We keep getting asked for a small centrifugal blower by people who build ovens, dryers and packing machines. They want one they can bolt on top of the machine and forget. It sits on a flat steel deck, takes room air and blows down through a 90 mm square opening with four tapped M6 holes around it, on a 108 mm square. They'll drill more M6 holes in the deck if we give them a pattern. I need about 450 m³/h at 500 Pa total pressure, from ordinary 230 V, 50 Hz single-phase supply, running for hours on end without shaking the machine. Plan on 10,000 a year.

It has to fit in 340 x 340 mm on the deck and 300 mm high, cable aside, and stay under 10 kg so one person can lift it into place. It's indoors, but there's lint in the air and the odd splash, so the electrics need IP44. People will lean on it: allow 150 N from a hand on the back end. At the inlet no 12 mm ball may get through, even with a finger pushing at 50 N, and I'd like the finger distances of ISO 13857. The wheel will clog, so a fitter must be able to take it out with hand tools while the blower stays bolted down.

Aim for €80 to make, motor included. We're a normal fan and sheet-metal firm: machine shop, laser, presses, brakes, welding and a paint line, with foundries, die casters, plastic moulders and motor makers we can call on. Tooling money is there if the volume pays it back.

## Design

**Getting 500 Pa out of a 340 mm box**

Pressure comes from the speed of the blade tips, so I start there. A single-phase motor on 50 Hz runs at about 2,800 rpm with two poles or 1,400 with four. A forward-curved wheel gives roughly 1.3 times ½ρu². For 500 Pa it needs u = √(500 / (0.6 x 1.3)) = 25.3 m/s. At 1,400 rpm that is a 345 mm wheel, wider than the whole box, so the motor has two poles.

A backward-curved wheel is more efficient, but gives only about 0.8 times ½ρu². It would need 32.3 m/s and 220 mm, and the scroll with its flange would come to about 355 mm wide. Forward-curved it is. I put the blade tips at a radius of 91.6 mm: 26.9 m/s, and 0.6 x 26.9² x 1.3 = 564 Pa.

The air power is 0.125 m³/s x 500 Pa = 63 W. At about 45% efficiency the shaft needs 140 W, so a 250 W motor has room.

The scroll widens clockwise, seen from the inlet, from 111 mm below the shaft to 151 mm at the neck. The neck is 75.2 x 81.6 mm inside, or 6,140 mm², and 450 m³/h leaves at 20 m/s. The tongue stands 12.1 mm from the wheel, 6.5% of its diameter; closer would be louder.

**A scroll that can be pressed**

A cast-iron scroll with 4 mm walls weighs about 4.3 kg, against 1.6 kg in 1.2 mm steel, and takes the blower to 10.9 kg. Die-cast aluminium is light enough, but the rear half alone has about 58,000 mm² of projected area. At 60 MPa that means 350 tonnes of locking force, and two large dies. The €80 decides for pressed DC01 steel.

Two deep half-shells would need only one seam, but they fail at the tongue. There the skirt folds round a 10 mm radius, and its flat sheet starts only 14 mm from the tongue's centre. Even a 15 mm skirt uses 16 mm of sheet, so there is no metal for it. I therefore use two shallow shells over a rolled strip, 76 mm wide. The skirts are 15 mm and lap the strip by 11 mm, enough for a roller seam weld. Round the tongue they are cut back to 5 mm, and a short TIG fillet closes the lap. Even so the edge there stretches by 40 to 50%, which the press tryout must prove. DC01 promises only 28% in a tensile test; if the edge tears, the shells need DC04 or a wider tongue.

The outlet flange is flat 2.5 mm steel, 130 mm square, with 7 mm holes on the given 108 mm. The shells stand on it, the strip's ends drop 1.5 mm into its window, and a fillet weld runs round the top. The bolts lie 12 mm in front of and behind the scroll, where a spanner reaches them.

**Keeping the motor off the sheet metal**

IP44 and lint put the motor outside the air, behind the scroll. I buy an IEC frame 63 motor with both face and feet. Hung on its face alone, it would pass a hand's 150 N x 170 mm = 25.5 N m into 1.2 mm sheet, and its rocking would be hard to keep away from the running speed, 46.7 Hz.

So it also stands on a base: a 2.5 mm steel top hat, 67 mm high, with its feet in the flange's plane. The hand's load falls 38 mm behind the base's rear edge. Those 5.7 N m are held by 62 N on the two front bolts, 92 mm ahead. The base's two walls give a sideways stiffness of about 2,500 N/mm. With 5.4 kg of motor and wheel that is 109 Hz, rocking left aside; in 1.5 mm sheet it would be 51 Hz, almost on the running speed.

The rear shell has a conical seat, 12 mm deep, for the motor's face. It stiffens the sheet and gives the screw heads 12.8 mm to the wheel's rivets.

**The wheel, and getting it out again**

At 360,000 blades a year a progressive die pays. Each blade is 0.8 mm galvanised strip, 63 mm long, with two tabs at each end. Spot welding would burn off the zinc, so the tabs go through slots in a backplate and an end ring, both 1 mm galvanised sheet, and are folded flat. Zinc also saves painting the wheel. At speed a blade pulls outward with 0.0068 kg x 293² x 0.085 m = 50 N, or 12.5 N on each tab.

The hub is grey iron, sand-cast and turned, and riveted to the backplate. Rated torque is 250 / 293 = 0.85 N m, and pull-out is 2.2 N m. A 4 mm key carries it, and an M8 nut clamps the hub against the shaft's shoulder. The shaft is longer than a stock one, so the motor is a special order; that is the price of a simple hub.

For cleaning, the whole wheel comes out at the front. It is 186 mm across and the front shell's opening is 190 mm. The inlet cone covers the opening and is held by six M5 screws. A groove in the hub takes a puller.

**Fingers and lint**

The cone is 1 mm drawn steel with a 142 mm throat. On its front face, inside the screws, lies a bought disc of expanded steel, 184 mm across and 76% open, with diamonds of about 10 x 5.5 mm. It is fixed with 30 spot welds, about 19 mm apart, and a push presses it onto the rim instead of peeling it off. Behind the cone's lip the mesh would run 3.1 mm from the end ring. A finger at the throat's edge would have 6.5 mm to the ring, which is short of the 10 mm that ISO 13857 asks for slots of this width. Openings of 4 mm or less would need only 2 mm, but lint mats over them sooner. I keep the coarser mesh and put it in front. There it lies 1 mm ahead of the scroll's face, and the wheel's folded tabs are 10.2 mm behind that face: 11.2 mm in all.

The price is a wider disc, free over 171 mm, which gives more under the 50 N. I let four strands of 0.42 mm² carry the push and yield at 140 MPa, the least for DC01. Each of their eight ends pulls 59 N, so the sag is 50 / (8 x 59) = 0.106 of a strand's half length. That makes 5.1 mm at the throat's edge, where the half length is 48 mm, and 9.1 mm in the middle. Round the lip a finger has 9 + 6.7 = 15.7 mm to the ring, and 10.6 mm of it is left. The strands are twisted and may give more, so the sag has to be tested; if under 10 mm is left, the mesh needs thicker strands.

**Putting it together**

The strip goes into the rear shell, and the front shell, with its weld nuts, over it. The laps are seam-welded, the neck is welded to the flange, and the scroll is powder-coated with the motor seat masked. The motor is bolted to its base and offered up from behind. Its four face screws go in from inside the scroll, with flange and base standing on one flat plate, so that neither is strained when bolted down. The wheel is riveted and staked, then balanced with its set screw tight. Key, wheel, washers and nut follow, then the cone with its guard, the cable gland, and the earth wire from the motor to a stud on the scroll.

**Check against the brief**

- 450 m³/h at 500 Pa: to be tested. The estimate is 564 Pa.
- 230 V single phase: met by the motor as ordered. IP44: not shown; the order doesn't name it yet, and must. The motor's temperature after hours of running is to be tested.
- Size: met, 301 x 309 mm and 269 mm high.
- Mass: met, 8.2 kg, of which the motor is 4.5.
- Deck: met, four 7 mm holes on 108 mm; the base adds four M6 at 158 x 80 mm, centred 134 mm behind the opening's centre and, seen from the inlet, 111 mm to its left.
- Hand load: the bolt loads are small; to be tested on the whole unit.
- Shaking: to be tested. I estimate the first mode near 150 Hz with flange and base bolted, but about 70 Hz on the base alone. Both must be bolted, on a flat or shimmed deck. The motor's torque also pulses at 100 Hz, so the modes must be worked out for the whole unit before release.
- 12 mm ball: met at rest. Under 50 N the mesh is pressed onto the cone's rim, and I estimate that it sags 9.1 mm in the middle; to be tested.
- ISO 13857: met at rest, 11.2 mm against 10. Under 50 N I estimate 10.6 mm; to be tested.
- Wheel out in place: met, through the front with spanners, a screwdriver and a puller.
- 10,000 a year: not shown. Press tools suit the sheet parts, but the hours for welding, staking and balancing have to be worked out.
- €80: not costed. It stays open until the special motor is quoted and the tooling shared out. Pressed steel, the unpainted wheel and the bought mesh serve it.

One more weak spot: a forward-curved wheel draws most power with an open outlet. I estimate 190 to 315 W there, which may exceed the rating. The type test must measure it. Above 250 W the blower needs a stronger motor, or a least back pressure on its label if the buyer agrees.

design.py (build123d, millimetres) builds the pieces and their assembly, and ends with product, the parts list, where each made piece names the folder of its shop programs. Its other words: bodies: what moves as one, the first standing still; joins: how the copies of a body hold; joints: a tree, each at 0 in the pose drawn; cables: drawn only; order: each copy with the way it comes from, and how far; show: about six seconds of the product at work; stands: false if it is held, hung or bolted down; mounted: what a wall, door or bench holds; set: formed after fitting; yearly: how many are made in a year; spec: the ratings, loads, sizes and flows of such a product.

FILE: design.py
"""Single-inlet centrifugal blower, 250 W. Round pieces are built about z, with +z toward the inlet and +y up."""
from math import atan2, cos, radians, sin, tan

from build123d import *


# Scroll
AXIS_H = 130  # shaft above the flange's underside
DEPTH = 84
SHELL_T = 1.2
EDGE_R = 4
SKIRT_H = 15  # the shells' drawn edge, which laps the wrap
WRAP_W = DEPTH - 2 * EDGE_R  # its edges seat where the shells' radius begins
SPIRAL_X, SPIRAL_Y = 7, -5  # centre of the first quarter of the spiral
SPIRAL_R = (144, 132, 118, 108)  # its four arcs, from the neck round to the tongue
TONGUE_R, TONGUE_START = 10, 297  # the last arc ends at this angle
NOTCH_H, NOTCH_W, NOTCH_L, NOTCH_R = 5, 25, 28, 8  # the skirts are cut back round the tongue, where they stretch most
NECK_W = 80
NECK_OUT = SPIRAL_X + SPIRAL_R[0]
NECK_IN, NECK_X = NECK_OUT - NECK_W, NECK_OUT - NECK_W / 2
OPENING_D = 190  # passes the wheel
SEAT_D, SEAT_FOOT_D, SEAT_H = 96, 200, 12  # conical seat: stiffens the rear shell round the motor's face
EARTH_X, EARTH_Y = -65, 90  # clinch stud that bonds the scroll to the motor's earth

# Outlet flange
FLANGE_W, FLANGE_T, FLANGE_R = 130, 2.5, 1.5
FLANGE_PITCH, FLANGE_HOLE = 108, 7
WINDOW_W, WINDOW_L = NECK_W - 2 * SHELL_T + 0.3, DEPTH - 2 * SHELL_T + 0.3
MOUTH, WRAP_MOUTH = AXIS_H - FLANGE_T, AXIS_H - 1  # the shells stand on the flange; the wrap's ends enter its window

# Inlet cone and guard
CONE_D, CONE_T, CONE_H, CONE_R = 210, 1, 8, 3
TAPER_D, TAPER_END_D, THROAT_D = 169, 149, 142
SCREW_CIRCLE, SCREWS, SCREW_START = 200, 6, 45
M4, M5, M5_CLEAR = 4, 5, 5.5
GUARD_D, GUARD_T = 184, 0.6  # it lies on the cone's flat rim, inside the screws
MESH_LONG, MESH_SHORT, STRAND, MESH_TURN = 11.5, 6.25, 0.7, -5

# Wheel
WHEEL_D, WHEEL_T = 186, 1
RING_BORE = 154
DISH_D, DISH_FOOT_D, DISH_H, DISH_R = 119, 124, 6, 3
WHEEL_TURN = 4
PLATE_Y = 69  # front of the dish, behind the scroll's front
BLADES = 36
BLADE_T, BLADE_L = 0.8, 63
BLADE_ROOT = 78.5  # radius of the inner edges
BLADE_LEG, BLADE_R, BLADE_ENTRY, BLADE_BEND = 4.5, 5, 15, 80  # forward-curved section
TAB_W, TAB_FOLD, TAB_R, TAB_LEAD = 3, 2.5, 0.2, 1
TAB_L = WHEEL_T - TAB_R + radians(90) * (TAB_R + BLADE_T / 2) + TAB_FOLD
SLOT_L, SLOT_W = TAB_W + 0.2, BLADE_T + 0.2
RIVETS, RIVET_CIRCLE, RIVET_HOLE = 6, 64, 5.2

# Hub
BOSS_D, HUB_L, HUB_CHAMFER = 42, 24, 0.5
HUB_FLANGE_D, HUB_FLANGE_T = 84, 5
BALANCE_D, BALANCE_X = 9.5, 31  # hole that offsets the set screw's weight
PULLER_D, PULLER_W, PULLER_Z = 36, 3, 7  # groove for the claws of a puller
PLATE_BORE = BOSS_D + 0.2
SET_SCREW_D, SET_SCREW_L, SET_SCREW_Z, KEY_ANGLE = 6, 16, 16, 150

# Motor: IEC 60072 frame 63, B34: face FT75 and feet
SPIGOT_D, SPIGOT_H, MOTOR_CIRCLE, MOTOR_FACE_D, MOTOR_TAP = 60, 2.5, 75, 90, 10
SPIGOT_HOLE = SPIGOT_D + 0.3
MOTOR_D, FIN_D, COWL_D = 104, 122, 124
SHIELD_L, FRAME_L, COWL_L = 22, 112, 56
FOOT_A, FOOT_B, FOOT_C, FOOT_H, FOOT_HOLE = 100, 80, 40, 63, 7  # the standard's A, B, C, H and K
FOOT_W, FOOT_L, FOOT_T, FOOT_WEB = 28, 104, 7, 6
BOX_W, BOX_L, BOX_TOP, BOX_LID = 84, 96, 104, 10  # terminal box, with the run capacitor and the terminals inside
BOX_Z = -SHIELD_L - 4 - BOX_L / 2
GLAND_D, GLAND_Y, GLAND_TAP, LEAD_D = 16, 80, 12, 7.5
LUG_T, LUG_L = 0.8, 14
# Its lengthened shaft ends in the IEC seat 11 x 23, a DIN 6885 key 4 x 4 and an M8 thread
SHAFT_D, SHAFT_L, SHOULDER_D, STUD_D, STUD_L = 11, 23, 15, 8, 14
KEY_W, KEY_L, KEY_TOP, KEYWAY_TOP = 4, 18, 7, 7.3
SHAFT_WASHER_D, SHAFT_WASHER_T = 21, 4
WASHER_T, SPRING_T, WELD_NUT_H = 1.6, 0.5, 4.2  # spring washers are drawn pressed flat

BASE_W, BASE_SPAN, BASE_T, BASE_R, BASE_CORNER = 128, 180, 2.5, 2.5, 8
BASE_H = AXIS_H - FOOT_H
BASE_PITCH, M6 = 158, 6

# Rating label, without its print
LABEL_W, LABEL_H, LABEL_T, LABEL_X, LABEL_Z = 57, 45, 0.1, 116, 37.5

MOTOR_Y = DEPTH + SEAT_H
BASE_Y = MOTOR_Y + FOOT_C + FOOT_B / 2
HUB_Y = PLATE_Y + WHEEL_T + HUB_FLANGE_T
BLADE_Y = PLATE_Y + DISH_H
BOX_BACK = MOTOR_Y - BOX_Z + BOX_L / 2
EARTH_TAP = Location(Plane((-BOX_W / 2, GLAND_Y, BOX_Z), x_dir=(0, 0, 1), z_dir=(-1, 0, 0)))
GLAND_SEAT = Pos(0, GLAND_Y, BOX_Z - BOX_L / 2) * Rot(X=180)
ABOVE = (Align.CENTER, Align.CENTER, Align.MIN)
BELOW = (Align.CENTER, Align.CENTER, Align.MAX)


def polar(r, angle):
    return Vector(r * cos(radians(angle)), r * sin(radians(angle)))


def cone_screws():
    return PolarLocations(SCREW_CIRCLE / 2, SCREWS, SCREW_START)


def motor_screws():
    return PolarLocations(MOTOR_CIRCLE / 2, 4, 45)


def foot_bolts():
    return GridLocations(FOOT_A, FOOT_B, 2, 2)


def rivets():
    return PolarLocations(RIVET_CIRCLE / 2, RIVETS)


def spiral_centres():
    centres = [Vector(SPIRAL_X, SPIRAL_Y)]
    for k in range(3):
        centres.append(centres[k] + polar(SPIRAL_R[k] - SPIRAL_R[k + 1], 90 * (k + 1)))
    return centres


def tongue_line(inset=0):
    """Where the spiral ends, and where its tangent meets the neck's inner side."""
    start = spiral_centres()[3] + polar(SPIRAL_R[3] - inset, TONGUE_START)
    way = polar(1, TONGUE_START + 90)
    return start, start + way * ((NECK_IN + inset - start.X) / way.X)


def scroll_outline(inset=0, mouth=MOUTH):
    """Four tangent arcs, the tongue and the neck, which ends at mouth below the shaft."""
    start, corner = tongue_line(inset)
    with BuildSketch() as outline:
        with BuildLine():
            for k, centre in enumerate(spiral_centres()):
                CenterArc(centre, SPIRAL_R[k] - inset, 90 * k, min(90, TONGUE_START - 90 * k))
            Polyline(start, corner, (corner.X, -mouth), (NECK_OUT - inset, -mouth), (NECK_OUT - inset, SPIRAL_Y))
        make_face()
        fillet(outline.vertices().sort_by_distance(corner)[0], TONGUE_R + inset)
    return outline.sketch


def tongue_notch(side):
    """What two side punches cut from a shell's skirt round the tongue."""
    corner = tongue_line()[1]
    with BuildPart() as notch:
        with BuildSketch(Plane.XY.offset(side * NOTCH_H)), Locations(corner):
            Rectangle(2 * NOTCH_W, 2 * NOTCH_L)
        extrude(amount=side * SKIRT_H)
        fillet(notch.faces().sort_by(Axis.Z)[0 if side > 0 else -1].edges(), NOTCH_R)
    return notch.part


def scroll_form(side, inset=0, height=SKIRT_H, mouth=MOUTH):
    """The solid that a shell wraps: its face at z = 0, its skirt toward side (-1 front shell, +1 rear shell)."""
    with BuildPart() as form:
        with BuildSketch(Plane.XY.offset(side * inset)):
            add(scroll_outline(inset, mouth))
        extrude(amount=side * (height - inset))
        rim = form.faces().sort_by(Axis.Z)[0 if side > 0 else -1].edges()
        fillet(rim.sort_by(Axis.Y)[1:], EDGE_R - inset)
        if side > 0:
            shift = inset * tan(atan2(2 * SEAT_H, SEAT_FOOT_D - SEAT_D) / 2)
            with Locations((0, 0, inset)):
                Cone(SEAT_D / 2 - shift, SEAT_FOOT_D / 2 - shift, SEAT_H, align=BELOW)
            steps = form.edges().filter_by(GeomType.CIRCLE).filter_by(lambda e: e.is_closed).sort_by(Axis.Z)
            fillet(steps[0], EDGE_R - inset)
            steps = form.edges().filter_by(GeomType.CIRCLE).filter_by(lambda e: e.is_closed).sort_by(SortBy.RADIUS)
            fillet(steps[-1], EDGE_R - SHELL_T + inset)
    return form.part


def make_front_shell():
    with BuildPart() as shell:
        add(scroll_form(-1))
        add(scroll_form(-1, SHELL_T), mode=Mode.SUBTRACT)
        add(tongue_notch(-1), mode=Mode.SUBTRACT)
        Hole(OPENING_D / 2, SHELL_T)
        with cone_screws():
            Hole(M5_CLEAR / 2, SHELL_T)
    return shell.part


def make_rear_shell():
    with BuildPart() as shell:
        add(scroll_form(1))
        add(scroll_form(1, SHELL_T), mode=Mode.SUBTRACT)
        add(tongue_notch(1), mode=Mode.SUBTRACT)
        Hole(SPIGOT_HOLE / 2)
        with Locations((EARTH_X, EARTH_Y)):
            Hole(M4 / 2)
        with motor_screws():
            Hole(M5_CLEAR / 2)
    return shell.part


def make_wrap():
    """One strip from the outlet round the spiral and the tongue and back, inside the shells' skirts."""
    with BuildPart() as wrap:
        with BuildSketch():
            add(scroll_outline(SHELL_T, WRAP_MOUTH))
            add(scroll_outline(2 * SHELL_T, WRAP_MOUTH), mode=Mode.SUBTRACT)
        extrude(amount=WRAP_W / 2, both=True)
    return wrap.part


def make_outlet_flange():
    with BuildPart() as flange:
        with BuildSketch():
            RectangleRounded(FLANGE_W, FLANGE_W, FLANGE_R)
            RectangleRounded(WINDOW_W, WINDOW_L, EDGE_R - SHELL_T, mode=Mode.SUBTRACT)
            with GridLocations(FLANGE_PITCH, FLANGE_PITCH, 2, 2):
                Circle(FLANGE_HOLE / 2, mode=Mode.SUBTRACT)
        extrude(amount=FLANGE_T)
    return flange.part


def make_motor_base():
    """A top hat under the motor's feet; its own feet lie in the plane of the outlet flange."""
    leg, low, high = (BASE_W - BASE_T) / 2, BASE_T / 2, BASE_H - BASE_T / 2
    with BuildPart() as base:
        with BuildSketch(Plane.XZ):
            with BuildLine():
                FilletPolyline((-BASE_SPAN / 2, low), (-leg, low), (-leg, high), (leg, high), (leg, low), (BASE_SPAN / 2, low), radius=BASE_R + low)
            trace(line_width=BASE_T)
        extrude(amount=FOOT_L / 2, both=True)
        corners = base.edges().filter_by(Axis.Z).group_by(Axis.X)
        fillet(corners[0] + corners[-1], BASE_CORNER)
        with foot_bolts():
            Hole(FOOT_HOLE / 2)
        with GridLocations(BASE_PITCH, FOOT_B, 2, 2):
            Hole(FLANGE_HOLE / 2)
    return base.part


def dished(points, t, r):
    """A round pressing: the sheet's middle line through (radius, z) points, with corners of inside radius r."""
    with BuildPart() as pressing:
        with BuildSketch(Plane.XZ):
            with BuildLine() as middle:
                FilletPolyline(*points, radius=r + t / 2)
            trace(line_width=t)
        revolve(axis=Axis.Z)
    return pressing.part


def cone_form(inner=THROAT_D / 2, outer=CONE_D / 2):
    rim, lip = CONE_T / 2, CONE_T / 2 - CONE_H
    return dished([(outer, rim), (TAPER_D / 2, rim), (TAPER_END_D / 2, lip), (inner, lip)], CONE_T, CONE_R)


def make_inlet_cone():
    with BuildPart() as cone:
        add(cone_form())
        with cone_screws():
            Hole(M5_CLEAR / 2)
    return cone.part


def blade_legs():
    """The middles of a blade's two flat legs, x along the blade and y toward its back."""
    centre = Pos(BLADE_LEG, -BLADE_R - BLADE_T / 2)
    return [Pos(BLADE_LEG / 2, 0), centre * Rot(Z=-BLADE_BEND) * Pos(BLADE_LEG / 2, BLADE_R + BLADE_T / 2)]


def blade_places():
    return [Rot(Z=360 * k / BLADES) * Pos(BLADE_ROOT, 0) * Rot(Z=BLADE_ENTRY) for k in range(BLADES)]


def slot_places():
    return [place * leg for place in blade_places() for leg in blade_legs()]


def make_blade(folded=True):
    """Two pointed tabs at each end find their slots and are folded flat, toward the blade's hollow side."""
    with BuildPart() as tab:
        with BuildSketch(Plane.YZ):
            with BuildLine():
                if folded:
                    top, r = WHEEL_T + BLADE_T / 2, TAB_R + BLADE_T / 2
                    FilletPolyline((0, 0), (0, top), (-r - TAB_FOLD, top), radius=r)
                else:
                    Line((0, 0), (0, TAB_L))
            trace(line_width=BLADE_T)
        extrude(amount=TAB_W / 2, both=True)
        tip = tab.faces().sort_by(Axis.Y)[0] if folded else tab.faces().sort_by(Axis.Z)[-1]
        chamfer(tip.edges().sort_by(SortBy.LENGTH)[:2], TAB_LEAD)
    with BuildPart() as blade:
        with BuildSketch():
            with BuildLine():
                entry = Line((0, 0), (BLADE_LEG, 0))
                bend = JernArc(entry @ 1, entry % 1, BLADE_R + BLADE_T / 2, -BLADE_BEND)
                PolarLine(bend @ 1, BLADE_LEG, -BLADE_BEND)
            trace(line_width=BLADE_T)
        extrude(amount=BLADE_L / 2, both=True)
        with Locations(*[leg * Rot(Y=end) * Pos(Z=BLADE_L / 2) for leg in blade_legs() for end in (0, 180)]):
            add(tab.part)
    return blade.part


def backplate_form(inner=PLATE_BORE / 2, outer=WHEEL_D / 2):
    top, rim = -WHEEL_T / 2, -WHEEL_T / 2 - DISH_H
    return dished([(inner, top), (DISH_D / 2, top), (DISH_FOOT_D / 2, rim), (outer, rim)], WHEEL_T, DISH_R)


def make_backplate():
    with BuildPart() as plate:
        add(backplate_form())
        with BuildSketch():
            with rivets():
                Circle(RIVET_HOLE / 2)
            with Locations(*slot_places()):
                Rectangle(SLOT_L, SLOT_W)
        extrude(amount=-DISH_H - WHEEL_T, mode=Mode.SUBTRACT)
    return plate.part


def make_end_ring():
    with BuildPart() as ring:
        with BuildSketch():
            Circle(WHEEL_D / 2)
            Circle(RING_BORE / 2, mode=Mode.SUBTRACT)
            with Locations(*slot_places()):
                Rectangle(SLOT_L, SLOT_W, mode=Mode.SUBTRACT)
        extrude(amount=WHEEL_T)
    return ring.part


def make_hub():
    """Bore 11 H7 with a DIN 6885 keyway along +x, and the set screw over it."""
    with BuildPart() as hub:
        Cylinder(HUB_FLANGE_D / 2, HUB_FLANGE_T, align=ABOVE)
        Cylinder(BOSS_D / 2, HUB_L, align=ABOVE)
        Hole(SHAFT_D / 2)
        ends = hub.faces().sort_by(Axis.Z)
        chamfer(ends[0].edges() + ends[-1].edges(), HUB_CHAMFER)
        with BuildSketch(Plane.XY.offset(PULLER_Z)):
            Circle(BOSS_D / 2)
            Circle(PULLER_D / 2, mode=Mode.SUBTRACT)
        extrude(amount=PULLER_W, mode=Mode.SUBTRACT)
        Box(KEYWAY_TOP, KEY_W, HUB_L, align=(Align.MIN, Align.CENTER, Align.MIN), mode=Mode.SUBTRACT)
        with Locations(Rot(Z=-KEY_ANGLE)), rivets():
            Hole(RIVET_HOLE / 2)
        with Locations((BALANCE_X, 0)):
            Hole(BALANCE_D / 2)
        with Locations(Plane.YZ.offset(BOSS_D / 2)), Locations((0, SET_SCREW_Z)):
            Hole(SET_SCREW_D / 2, BOSS_D / 2)
    return hub.part


# Bought parts
def make_guard():  # expanded metal, its strands drawn flat
    share = 1 - STRAND * (MESH_LONG**-2 + MESH_SHORT**-2) ** 0.5
    a, b = share * MESH_LONG / 2, share * MESH_SHORT / 2
    columns, rows = (2 * int(GUARD_D / 2 / pitch) + 3 for pitch in (MESH_LONG, MESH_SHORT))
    with BuildPart() as guard:
        with BuildSketch() as mesh:
            Circle(GUARD_D / 2)
            with Locations((0, 0), (MESH_LONG / 2, MESH_SHORT / 2)), GridLocations(MESH_LONG, MESH_SHORT, columns, rows):
                Polygon((a, 0), (0, b), (-a, 0), (0, -b), mode=Mode.SUBTRACT)
        extrude(mesh.faces().sort_by(SortBy.AREA)[-1], amount=GUARD_T)
    return guard.part


def make_motor():
    with BuildPart() as motor:
        Cylinder(SPIGOT_D / 2, SPIGOT_H, align=ABOVE)
        Cylinder(MOTOR_FACE_D / 2, SHIELD_L, align=BELOW)
        with Locations((0, 0, -SHIELD_L / 2)):
            Cone(FIN_D / 2, MOTOR_FACE_D / 2, SHIELD_L / 2, align=BELOW)
        with BuildSketch(Plane.XY.offset(-SHIELD_L)):
            with PolarLocations(0, 14, angular_range=180):
                Rectangle(FIN_D - 1, 2.5)
            with Locations((0, -FOOT_H)):
                Rectangle(FIN_D, FOOT_H + FOOT_T, mode=Mode.SUBTRACT)
            Circle(MOTOR_D / 2)
        extrude(amount=-FRAME_L)
        feet = Plane((0, -FOOT_H, MOTOR_Y - BASE_Y), x_dir=(1, 0, 0), z_dir=(0, 1, 0))
        with BuildSketch(feet):
            with GridLocations(FOOT_A - FOOT_WEB, 0, 2, 1):
                Rectangle(FOOT_W, FOOT_L)
            with foot_bolts():
                Circle(FOOT_HOLE / 2, mode=Mode.SUBTRACT)
        extrude(amount=FOOT_T)
        with BuildSketch(feet), GridLocations(FOOT_A - FOOT_W, 0, 2, 1):
            Rectangle(FOOT_WEB, FOOT_L)
        extrude(amount=FOOT_H / 2)
        with Locations((0, 0, -SHIELD_L - FRAME_L)):
            Cylinder(COWL_D / 2, COWL_L, align=BELOW)
        fillet(motor.edges().sort_by(Axis.Z)[0], 14)
        with BuildSketch(Plane.XY.offset(-SHIELD_L - FRAME_L - COWL_L)):
            with GridLocations(10, 10, 7, 7):
                Rectangle(7, 7)
        extrude(amount=2, mode=Mode.SUBTRACT)
        with BuildSketch(Plane.ZX.offset(BOX_TOP)), Locations((BOX_Z, 0)):
            RectangleRounded(BOX_L, BOX_W, 8)
        extrude(amount=MOTOR_D / 3 - BOX_TOP)
        with BuildSketch(Plane.ZX.offset(BOX_TOP)), Locations((BOX_Z, 0)):
            RectangleRounded(BOX_L + 3, BOX_W + 3, 9.5)
        extrude(amount=-BOX_LID)
        fillet(motor.faces().sort_by(Axis.Y)[-1].edges(), 3)
        with Locations(GLAND_SEAT):
            Cylinder(GLAND_D / 2, GLAND_TAP, align=BELOW, mode=Mode.SUBTRACT)
        with Locations(EARTH_TAP):
            Hole(M4 / 2, MOTOR_TAP)
        with Locations((0, 0, SPIGOT_H)):
            Hole(SHOULDER_D / 2 + 0.03, 30 + SPIGOT_H)
        with motor_screws():
            Hole(M5 / 2, MOTOR_TAP)
    return motor.part


def make_key():
    with BuildPart() as key:
        with BuildSketch(Plane.YZ.offset(KEY_TOP)), Locations((0, SHAFT_L / 2)):
            SlotOverall(KEY_L, KEY_W, rotation=90)
        extrude(amount=-KEY_W)
    return key.part


def make_motor_shaft():
    with BuildPart() as shaft:
        Cylinder(SHOULDER_D / 2, MOTOR_Y - HUB_Y + 29.9, align=BELOW)
        Cylinder(SHAFT_D / 2 - 0.005, SHAFT_L, align=ABOVE)
        Cylinder(STUD_D / 2, SHAFT_L + STUD_L, align=ABOVE)
        chamfer(shaft.edges().sort_by(Axis.Z)[-1], 0.8)
        add(make_key(), mode=Mode.SUBTRACT)
    return shaft.part


def make_gland():
    with BuildPart() as gland:
        with BuildSketch():
            RegularPolygon(19 / 2, 6, major_radius=False)
        extrude(amount=3.5)
        with Locations((0, 0, 5.5)):
            Cylinder(21.2 / 2, 19.5, align=ABOVE)
        fillet(gland.edges().sort_by(Axis.Z)[-1], 3)
        Cylinder(15.2 / 2, 5.5, align=ABOVE)
        Cylinder(GLAND_D / 2, 8, align=BELOW)
        Hole(LEAD_D / 2)
    return gland.part


def make_pan_screw(d, length, head_d, head):
    with BuildPart() as screw:
        Cylinder(head_d / 2, head, align=ABOVE)
        fillet(screw.edges().sort_by(Axis.Z)[-1], 0.4 * d)
        with BuildSketch(Plane.XY.offset(head)), PolarLocations(0, 2, angular_range=180):
            Rectangle(d, d / 5)
        extrude(amount=-0.6 * head, mode=Mode.SUBTRACT)
        Cylinder(d / 2, length, align=BELOW)
    return screw.part


def make_weld_nut():
    with BuildPart() as nut:
        Box(9, 9, WELD_NUT_H, align=BELOW)
        Hole(M5 / 2)
    return nut.part


def make_earth_stud():  # its ribbed head is pressed flush into the sheet and isn't drawn
    with BuildPart() as stud:
        Cylinder(M4 / 2, 8, align=ABOVE)
        chamfer(stud.edges().sort_by(Axis.Z)[-1], 0.45)
    return stud.part


def make_nut(d, across, height):
    with BuildPart() as nut:
        with BuildSketch():
            RegularPolygon(across / 2, 6, major_radius=False)
            Circle(d / 2, mode=Mode.SUBTRACT)
        extrude(amount=height)
    return nut.part


def make_lock_nut():
    with BuildPart() as nut:
        add(make_nut(M6, 10, 5.2))
        Cylinder(9.4 / 2, 7, align=ABOVE)
        fillet(nut.edges().sort_by(Axis.Z)[-1], 0.7)
        Hole(M6 / 2)
    return nut.part


def make_earth_lug():
    with BuildPart() as lug:
        with BuildSketch():
            Circle(4)
            Rectangle(LUG_L, 3, align=(Align.MIN, Align.CENTER))
            Circle(4.3 / 2, mode=Mode.SUBTRACT)
        extrude(amount=LUG_T)
        with BuildSketch(Plane.YZ.offset(LUG_L)), Locations((0, 2)):
            Circle(1.8)
        extrude(amount=-LUG_L / 2)
    return lug.part


def make_hex_screw(d, length, across, head):
    with BuildPart() as screw:
        with BuildSketch():
            RegularPolygon(across / 2, 6, major_radius=False)
        extrude(amount=head)
        Cylinder(d / 2, length, align=BELOW)
        chamfer(screw.edges().sort_by(Axis.Z)[0], 0.6)
    return screw.part


def make_washer(bore, outside, t):
    with BuildPart() as washer:
        Cylinder(outside / 2, t, align=ABOVE)
        Hole(bore / 2)
    return washer.part


def make_dome_nut():
    with BuildPart() as nut:
        with BuildSketch():
            RegularPolygon(13 / 2, 6, major_radius=False)
        extrude(amount=6.4)
        Cylinder(12.3 / 2, 16, align=ABOVE)
        fillet(nut.edges().sort_by(Axis.Z)[-1], 6)
        Cylinder(STUD_D / 2, 9.6, align=ABOVE, mode=Mode.SUBTRACT)
    return nut.part

def make_rivet():
    """A round-head rivet DIN 660 5 x 14, as set: its tail is upset to the second head."""
    grip = WHEEL_T + HUB_FLANGE_T
    with BuildPart() as rivet:
        with BuildSketch(Plane.XZ):
            with BuildLine():
                Polyline((4.4, 0), (2.5, 0), (2.5, -grip), (4.4, -grip))
                TangentArc((0, -grip - 3), (4.4, -grip), tangent=(1, 0))
                Line((0, -grip - 3), (0, 3))
                TangentArc((0, 3), (4.4, 0), tangent=(1, 0))
            make_face()
        revolve(axis=Axis.Z)
    return rivet.part


def make_label():
    with BuildPart() as label:
        with BuildSketch():
            RectangleRounded(LABEL_W, LABEL_H, 2)
        extrude(amount=LABEL_T)
    return label.part


def on_axis(y, turn=0):
    """On the shaft's axis, y behind the scroll's front."""
    return Pos(0, y, AXIS_H) * Rot(X=90) * Rot(Z=turn)


EARTH_POINTS = [on_axis(DEPTH) * Pos(EARTH_X, EARTH_Y) * Rot(Y=180), on_axis(MOTOR_Y) * EARTH_TAP]

if __name__ == "__main__":
    blade, rivet, cone_screw = make_blade(), make_rivet(), make_pan_screw(M5, 8, 9.5, 3.7)
    motor_screw, spring_washer = make_hex_screw(M5, 10, 8, 3.5), make_washer(5.3, 10, SPRING_T)
    weld_nut, lug, earth_washer = make_weld_nut(), make_earth_lug(), make_washer(4.3, 9, SPRING_T)
    foot_bolt, foot_washer, foot_nut = make_hex_screw(M6, 20, 10, 4), make_washer(6.4, 12, WASHER_T), make_lock_nut()
    feet = [Pos(0, BASE_Y, BASE_H) * at for at in foot_bolts()]
    keyed = on_axis(HUB_Y, WHEEL_TURN + KEY_ANGLE)
    assembly = Compound(children=[
        on_axis(0) * make_front_shell(),  # Front shell-1
        on_axis(DEPTH) * make_rear_shell(),  # Rear shell-1
        on_axis(DEPTH / 2) * make_wrap(),  # Wrap-1
        *[on_axis(SHELL_T) * at * weld_nut for at in cone_screws()],  # Weld nut
        Pos(NECK_X, DEPTH / 2) * make_outlet_flange(),  # Outlet flange-1
        on_axis(0) * make_inlet_cone(),  # Inlet cone-1
        on_axis(-CONE_T, MESH_TURN) * make_guard(),  # Guard-1
        *[on_axis(-CONE_T) * at * spring_washer for at in cone_screws()],  # Cone washer
        *[on_axis(-CONE_T - SPRING_T) * at * cone_screw for at in cone_screws()],  # Cone screw
        on_axis(PLATE_Y, WHEEL_TURN) * make_backplate(),  # Backplate-1
        *[on_axis(BLADE_Y - BLADE_L / 2, WHEEL_TURN) * at * blade for at in blade_places()],  # Blade
        on_axis(BLADE_Y - BLADE_L, WHEEL_TURN) * make_end_ring(),  # End ring-1
        keyed * make_hub(),  # Hub-1
        *[on_axis(PLATE_Y, WHEEL_TURN) * at * rivet for at in rivets()],  # Rivet
        keyed * Pos(KEY_TOP + SET_SCREW_L, 0, SET_SCREW_Z) * Rot(Y=90) * make_hex_screw(SET_SCREW_D, SET_SCREW_L, 10, 4),  # Set screw-1
        keyed * make_key(),  # Key-1
        keyed * Pos(Z=HUB_L) * make_washer(8.4, SHAFT_WASHER_D, SHAFT_WASHER_T),  # Shaft washer-1
        keyed * Pos(Z=HUB_L + SHAFT_WASHER_T) * make_washer(8.4, 16, SPRING_T),  # Lock washer-1
        keyed * Pos(Z=HUB_L + SHAFT_WASHER_T + SPRING_T) * make_dome_nut(),  # Shaft nut-1
        keyed * make_motor_shaft(),  # Motor shaft-1
        on_axis(MOTOR_Y) * make_motor(),  # Motor-1
        *[on_axis(MOTOR_Y - SHELL_T) * at * spring_washer for at in motor_screws()],  # Motor washer
        *[on_axis(MOTOR_Y - SHELL_T - SPRING_T) * at * motor_screw for at in motor_screws()],  # Motor screw
        Pos(0, BASE_Y) * make_motor_base(),  # Motor base-1
        *[at * Pos(Z=-BASE_T) * Rot(X=180) * foot_bolt for at in feet],  # Foot bolt
        *[at * Pos(Z=FOOT_T) * foot_washer for at in feet],  # Foot washer
        *[at * Pos(Z=FOOT_T + WASHER_T) * foot_nut for at in feet],  # Foot nut
        on_axis(MOTOR_Y) * GLAND_SEAT * make_gland(),  # Cable gland-1
        EARTH_POINTS[0] * Pos(Z=-SHELL_T) * make_earth_stud(),  # Earth stud-1
        *[at * lug for at in EARTH_POINTS],  # Earth lug
        *[at * Pos(Z=LUG_T) * earth_washer for at in EARTH_POINTS],  # Earth washer
        EARTH_POINTS[0] * Pos(Z=LUG_T + SPRING_T) * make_nut(M4, 7, 3.2),  # Earth nut-1
        EARTH_POINTS[1] * Pos(Z=LUG_T + SPRING_T) * make_pan_screw(M4, 8, 8, 3.1),  # Earth screw-1
        Pos(LABEL_X, 0, LABEL_Z) * Rot(X=90) * make_label(),  # Label-1
    ])


def copies(name, count):
    return [f"{name}-{k + 1}" for k in range(count)]


def tapped(at, d, pitch, depth):
    return {"male": False, "d": d, "pitch": pitch, "from": list(at.position), "to": list((at * Pos(Z=-depth)).position)}


def barrel(lug):
    return list((lug * Pos(LUG_L, 0, 2)).position)


def lead(x, inside):
    """From inside the terminal box, out through the gland and down behind the cowl."""
    return [["housing", [x, BOX_BACK - inside, LEAD_Z], BACK], ["housing", [x, BOX_BACK + 40, LEAD_Z], BACK], ["housing", [x, LEAD_Y, AXIS_H], DOWN]]


TEAL, RED = "#3f7f8a paint", "#b8321f paint"
MOTOR = "capacitor-run induction motor 230 V 50 Hz 250 W 2800 rpm, IEC 63 B34, fan shaft 11 x 23 with M8 end and shoulder 21 from the face, with thermal cut-out"
SHELLS = ("Front shell-1", "Rear shell-1")
FRONT, BACK, UP, DOWN = [0, -1, 0], [0, 1, 0], [0, 0, 1], [0, 0, -1]
LEAD_Y, LEAD_Z = BOX_BACK + 100, AXIS_H + GLAND_Y
SET_SCREW_WAY = polar(1, WHEEL_TURN + KEY_ANGLE)
RADIAL = [SET_SCREW_WAY.X, 0, SET_SCREW_WAY.Y]

product = {
    "name": "Centrifugal blower",
    "yearly": 10000,
    "pieces": {
        "Front shell": {"folder": "front_shell", "material": "steel DC01", "finish": TEAL},
        "Rear shell": {"folder": "rear_shell", "material": "steel DC01", "finish": TEAL},
        "Wrap": {"folder": "wrap", "material": "steel DC01", "finish": TEAL},
        "Outlet flange": {"folder": "outlet_flange", "material": "steel DC01", "finish": TEAL},
        "Motor base": {"folder": "motor_base", "material": "steel DC01", "finish": TEAL},
        "Inlet cone": {"folder": "inlet_cone", "material": "steel DC01", "finish": RED},
        "Backplate": {"folder": "backplate", "material": "galvanised steel DX51D", "finish": "zinc steel"},
        "Blade": {"folder": "blade", "material": "galvanised steel DX51D", "finish": "zinc steel", "set": True},
        "End ring": {"folder": "end_ring", "material": "galvanised steel DX51D", "finish": "zinc steel"},
        "Hub": {"folder": "hub", "material": "cast iron", "finish": "blackened steel"},  # blackened grey iron
        "Guard": {"bought": "expanded metal mesh 11.5 x 6.25 x 0.7 x 0.6, disc 184", "material": "steel DC01", "finish": RED},  # painted with the cone
        "Weld nut": {"bought": "square weld nut DIN 928 M5", "material": "cold-heading steel C10C", "finish": TEAL, "threads": [tapped(Pos(), M5, 0.8, WELD_NUT_H)]},
        "Cone washer": {"bought": "DIN137 M5"},
        "Cone screw": {"bought": "ISO7045 M5x8", "finish": "brass"},  # steel, zinc-plated yellow
        "Rivet": {"bought": "RIVET 5x6", "finish": "dark grey steel"},  # named by its grip; 5 x 14 before it is set
        "Set screw": {"bought": "ISO4017 M6x16"},
        "Key": {"bought": "parallel key DIN 6885 A 4x4x18", "material": "steel C45", "finish": "steel"},
        "Shaft washer": {"bought": "thick washer DIN 7349 8.4 x 21 x 4", "material": "mild steel S235", "finish": "brass"},  # zinc-plated yellow
        "Lock washer": {"bought": "DIN137 M8"},
        "Shaft nut": {"bought": "DIN1587 M8", "material": "cold-heading steel C10C", "finish": "brass"},  # zinc-plated yellow
        "Motor": {"bought": MOTOR, "material": "aluminium A380", "finish": TEAL, "grams": 4500,
                  "threads": [*(tapped(at, M5, 0.8, MOTOR_TAP) for at in motor_screws()), tapped(EARTH_TAP, M4, 0.7, MOTOR_TAP),
                              tapped(GLAND_SEAT, GLAND_D, 1.5, GLAND_TAP)]},
        "Motor shaft": {"bought": MOTOR, "material": "steel C45", "finish": "steel",
                        "threads": [{"male": True, "d": STUD_D, "pitch": 1.25, "from": [0, 0, SHAFT_L], "to": [0, 0, SHAFT_L + STUD_L]}]},
        "Motor washer": {"bought": "DIN137 M5"},
        "Motor screw": {"bought": "ISO4017 M5x10"},
        "Foot bolt": {"bought": "ISO4017 M6x20"},
        "Foot washer": {"bought": "ISO7089 M6"},
        "Foot nut": {"bought": "ISO7040 M6"},
        "Cable gland": {"bought": "GLAND M16"},
        "Earth stud": {"bought": "STUD M4x8"},
        "Earth lug": {"bought": "crimp ring terminal M4, 1.5 mm2", "material": "copper", "finish": "steel"},  # tinned
        "Earth washer": {"bought": "DIN137 M4"},
        "Earth nut": {"bought": "ISO4032 M4"},
        "Earth screw": {"bought": "ISO7045 M4x8"},
        "Label": {"bought": "self-adhesive rating label 57 x 45", "material": "PET", "finish": "#d5dae3 plastic", "grams": 0.4},
    },
    "bodies": {
        "housing": ["Outlet flange-1"],
        "wheel": ["Motor shaft-1", "Key-1", "Hub-1", "Set screw-1", "Shaft washer-1", "Lock washer-1", "Shaft nut-1", "Backplate-1", "End ring-1",
                  *copies("Rivet", RIVETS), *copies("Blade", BLADES)],
    },
    "joins": [
        *[[shell, "Wrap-1", "weld"] for shell in SHELLS],  # roller seam welds on the 11 mm laps; a short TIG fillet closes each lap at the tongue
        *[["Outlet flange-1", wall, "weld"] for wall in (*SHELLS, "Wrap-1")],  # a fillet round the neck, on top of the flange; its bead isn't drawn
        *[[nut, "Front shell-1", "weld"] for nut in copies("Weld nut", SCREWS)],  # projection-welded
        ["Guard-1", "Inlet cone-1", "weld"],  # 30 resistance spot welds, evenly spaced, where strands cross the flat rim
        ["Earth stud-1", "Rear shell-1", "press"],  # clinched
        ["Label-1", "Front shell-1", "glue"],
        ["Set screw-1", "Hub-1", "glue"],  # medium thread-locking compound
        ["Shaft nut-1", "Motor shaft-1", "glue"],  # medium thread-locking compound
        *[[screw, "Motor-1", "glue"] for screw in copies("Motor screw", 4)],  # medium thread-locking compound
        *[[blade, plate, "stake"] for blade in copies("Blade", BLADES) for plate in ("Backplate-1", "End ring-1")],  # a closing die folds and flattens all tabs of one end in a stroke
    ],
    "joints": [{"name": "spin", "type": "hinge", "on": "housing", "moves": "wheel", "at": [0, MOTOR_Y, AXIS_H], "axis": BACK}],
    # Lead of 3 x 0.75 mm2: live, earth and neutral run from the terminal box to the installation's switch, fuse and overload relay
    # The earth wires are green and yellow, and the cores end on the motor's own terminals
    "cables": [
        {"d": LEAD_D, "finish": "black rubber", "through": lead(0, 8)},
        *({"d": 2.4, "finish": f"{colour} plastic", "through": [*lead(x, GLAND_TAP), ["housing", [6 * x, LEAD_Y, AXIS_H - 40], DOWN]]}
          for x, colour in ((-2.4, "brown"), (0, "green"), (2.4, "blue"))),
        {"d": 2.4, "finish": "green plastic", "through": [["housing", barrel(EARTH_POINTS[0]), [-1, 0, 0]], ["housing", barrel(EARTH_POINTS[1]), BACK]]},  # bonding wire
    ],
    "order": [
        {"put": ["Rear shell-1"]},
        {"put": ["Earth stud-1"], "from": FRONT, "travel": 60},
        {"put": ["Wrap-1"], "from": FRONT, "travel": 60},
        {"group": "front", "steps": [{"put": ["Front shell-1"]}, {"put": copies("Weld nut", SCREWS), "from": BACK, "travel": 60}]},
        {"put": ["@front"], "from": FRONT, "travel": 60},
        {"put": ["Outlet flange-1"], "from": DOWN, "travel": 20},  # the weldment is coated now, with threads, motor seat and earth point masked
        {"group": "drive", "steps": [
            {"put": ["Motor base-1"]},
            {"put": ["Motor-1", "Motor shaft-1"], "from": UP, "travel": 20},
            {"put": copies("Foot bolt", 4), "from": DOWN, "travel": 70},  # the motor's feet are machined and the base is masked under them, which earths it
            {"put": copies("Foot washer", 4), "from": UP, "travel": 12},
            {"put": copies("Foot nut", 4)[:2], "path": [[0, 0, 11], [-30, 0, 0]]},
            {"put": copies("Foot nut", 4)[2:], "path": [[0, 0, 11], [30, 0, 0]]},
        ]},
        {"put": ["@drive"], "from": BACK, "travel": 70},
        {"put": copies("Motor washer", 4), "from": FRONT, "travel": 110},
        {"put": copies("Motor screw", 4), "from": FRONT, "travel": 120},  # tightened with flange and base standing on one flat plate
        {"put": ["Key-1"], "path": [[10 * v for v in RADIAL], [0, -90, 0]]},
        {"group": "wheel", "steps": [
            {"put": ["Hub-1"]},
            {"put": ["Backplate-1"], "from": FRONT, "travel": 40},
            {"put": copies("Rivet", RIVETS), "from": FRONT, "travel": 40},
            {"put": copies("Blade", BLADES), "from": FRONT, "travel": 40},
            {"put": ["End ring-1"], "from": FRONT, "travel": 20},  # a comb holds the blades upright until the tabs are closed
            {"put": ["Set screw-1"], "from": RADIAL, "travel": 20},
        ]},  # trimmed to G6.3 on a keyed arbor with the set screw tight, by up to three clips that aren't drawn
        {"put": ["@wheel"], "from": FRONT, "travel": 100},  # the set screw is slackened half a turn, and tightened on the key after the nut
        {"put": ["Shaft washer-1"], "from": FRONT, "travel": 70},
        {"put": ["Lock washer-1"], "from": FRONT, "travel": 70},
        {"put": ["Shaft nut-1"], "from": FRONT, "travel": 70},
        {"group": "inlet", "steps": [{"put": ["Inlet cone-1"]}, {"put": ["Guard-1"], "from": FRONT, "travel": 20}]},
        {"put": ["@inlet"], "from": FRONT, "travel": 30},
        {"put": copies("Cone washer", SCREWS), "from": FRONT, "travel": 20},
        {"put": copies("Cone screw", SCREWS), "from": FRONT, "travel": 20},
        {"put": ["Cable gland-1"], "from": BACK, "travel": 80},
        *({"put": [copy], "from": BACK, "travel": 200} for copy in ("Earth lug-1", "Earth washer-1", "Earth nut-1")),
        *({"put": [copy], "from": [-1, 0, 0], "travel": 40} for copy in ("Earth lug-2", "Earth washer-2", "Earth screw-1")),
        {"put": ["Label-1"], "from": FRONT, "travel": 10},
    ],
    "show": [{"move": {"spin": 180}, "seconds": 1.5}, {"move": {"spin": 1800}, "seconds": 4.5, "steady": True}],
    "stands": False,  # it is bolted down in use; set down loose, it rests on flange and base
    "mounted": ["Outlet flange-1", "Motor base-1"],  # four M6 in each, on a machine whose duct also guards the outlet
    "spec": {
        "volts": 230, "watts": 250, "size": [301, 309, 269], "grams": 8200,
        "ip": 44,  # of the motor and its terminal box; the air path is open
        "mates": [["Rear shell-1", "PCD 75"], ["Outlet flange-1", "holes 108"], ["Motor base-1", "holes 158"]],
        "loads": [{"joint": "spin", "newton_metres": 2.2},  # the motor's pull-out torque; 0.85 at its rating
                  {"on": "Motor-1", "newtons": 150, "way": DOWN, "at": [0, MOTOR_Y + 170, AXIS_H + COWL_D / 2]}],  # a hand leans on the cowl
        "flows": [{"of": "air", "bar": 0.006, "in": [0, 2, AXIS_H + 40], "out": [NECK_X, DEPTH / 2, 4]}],
    },
}
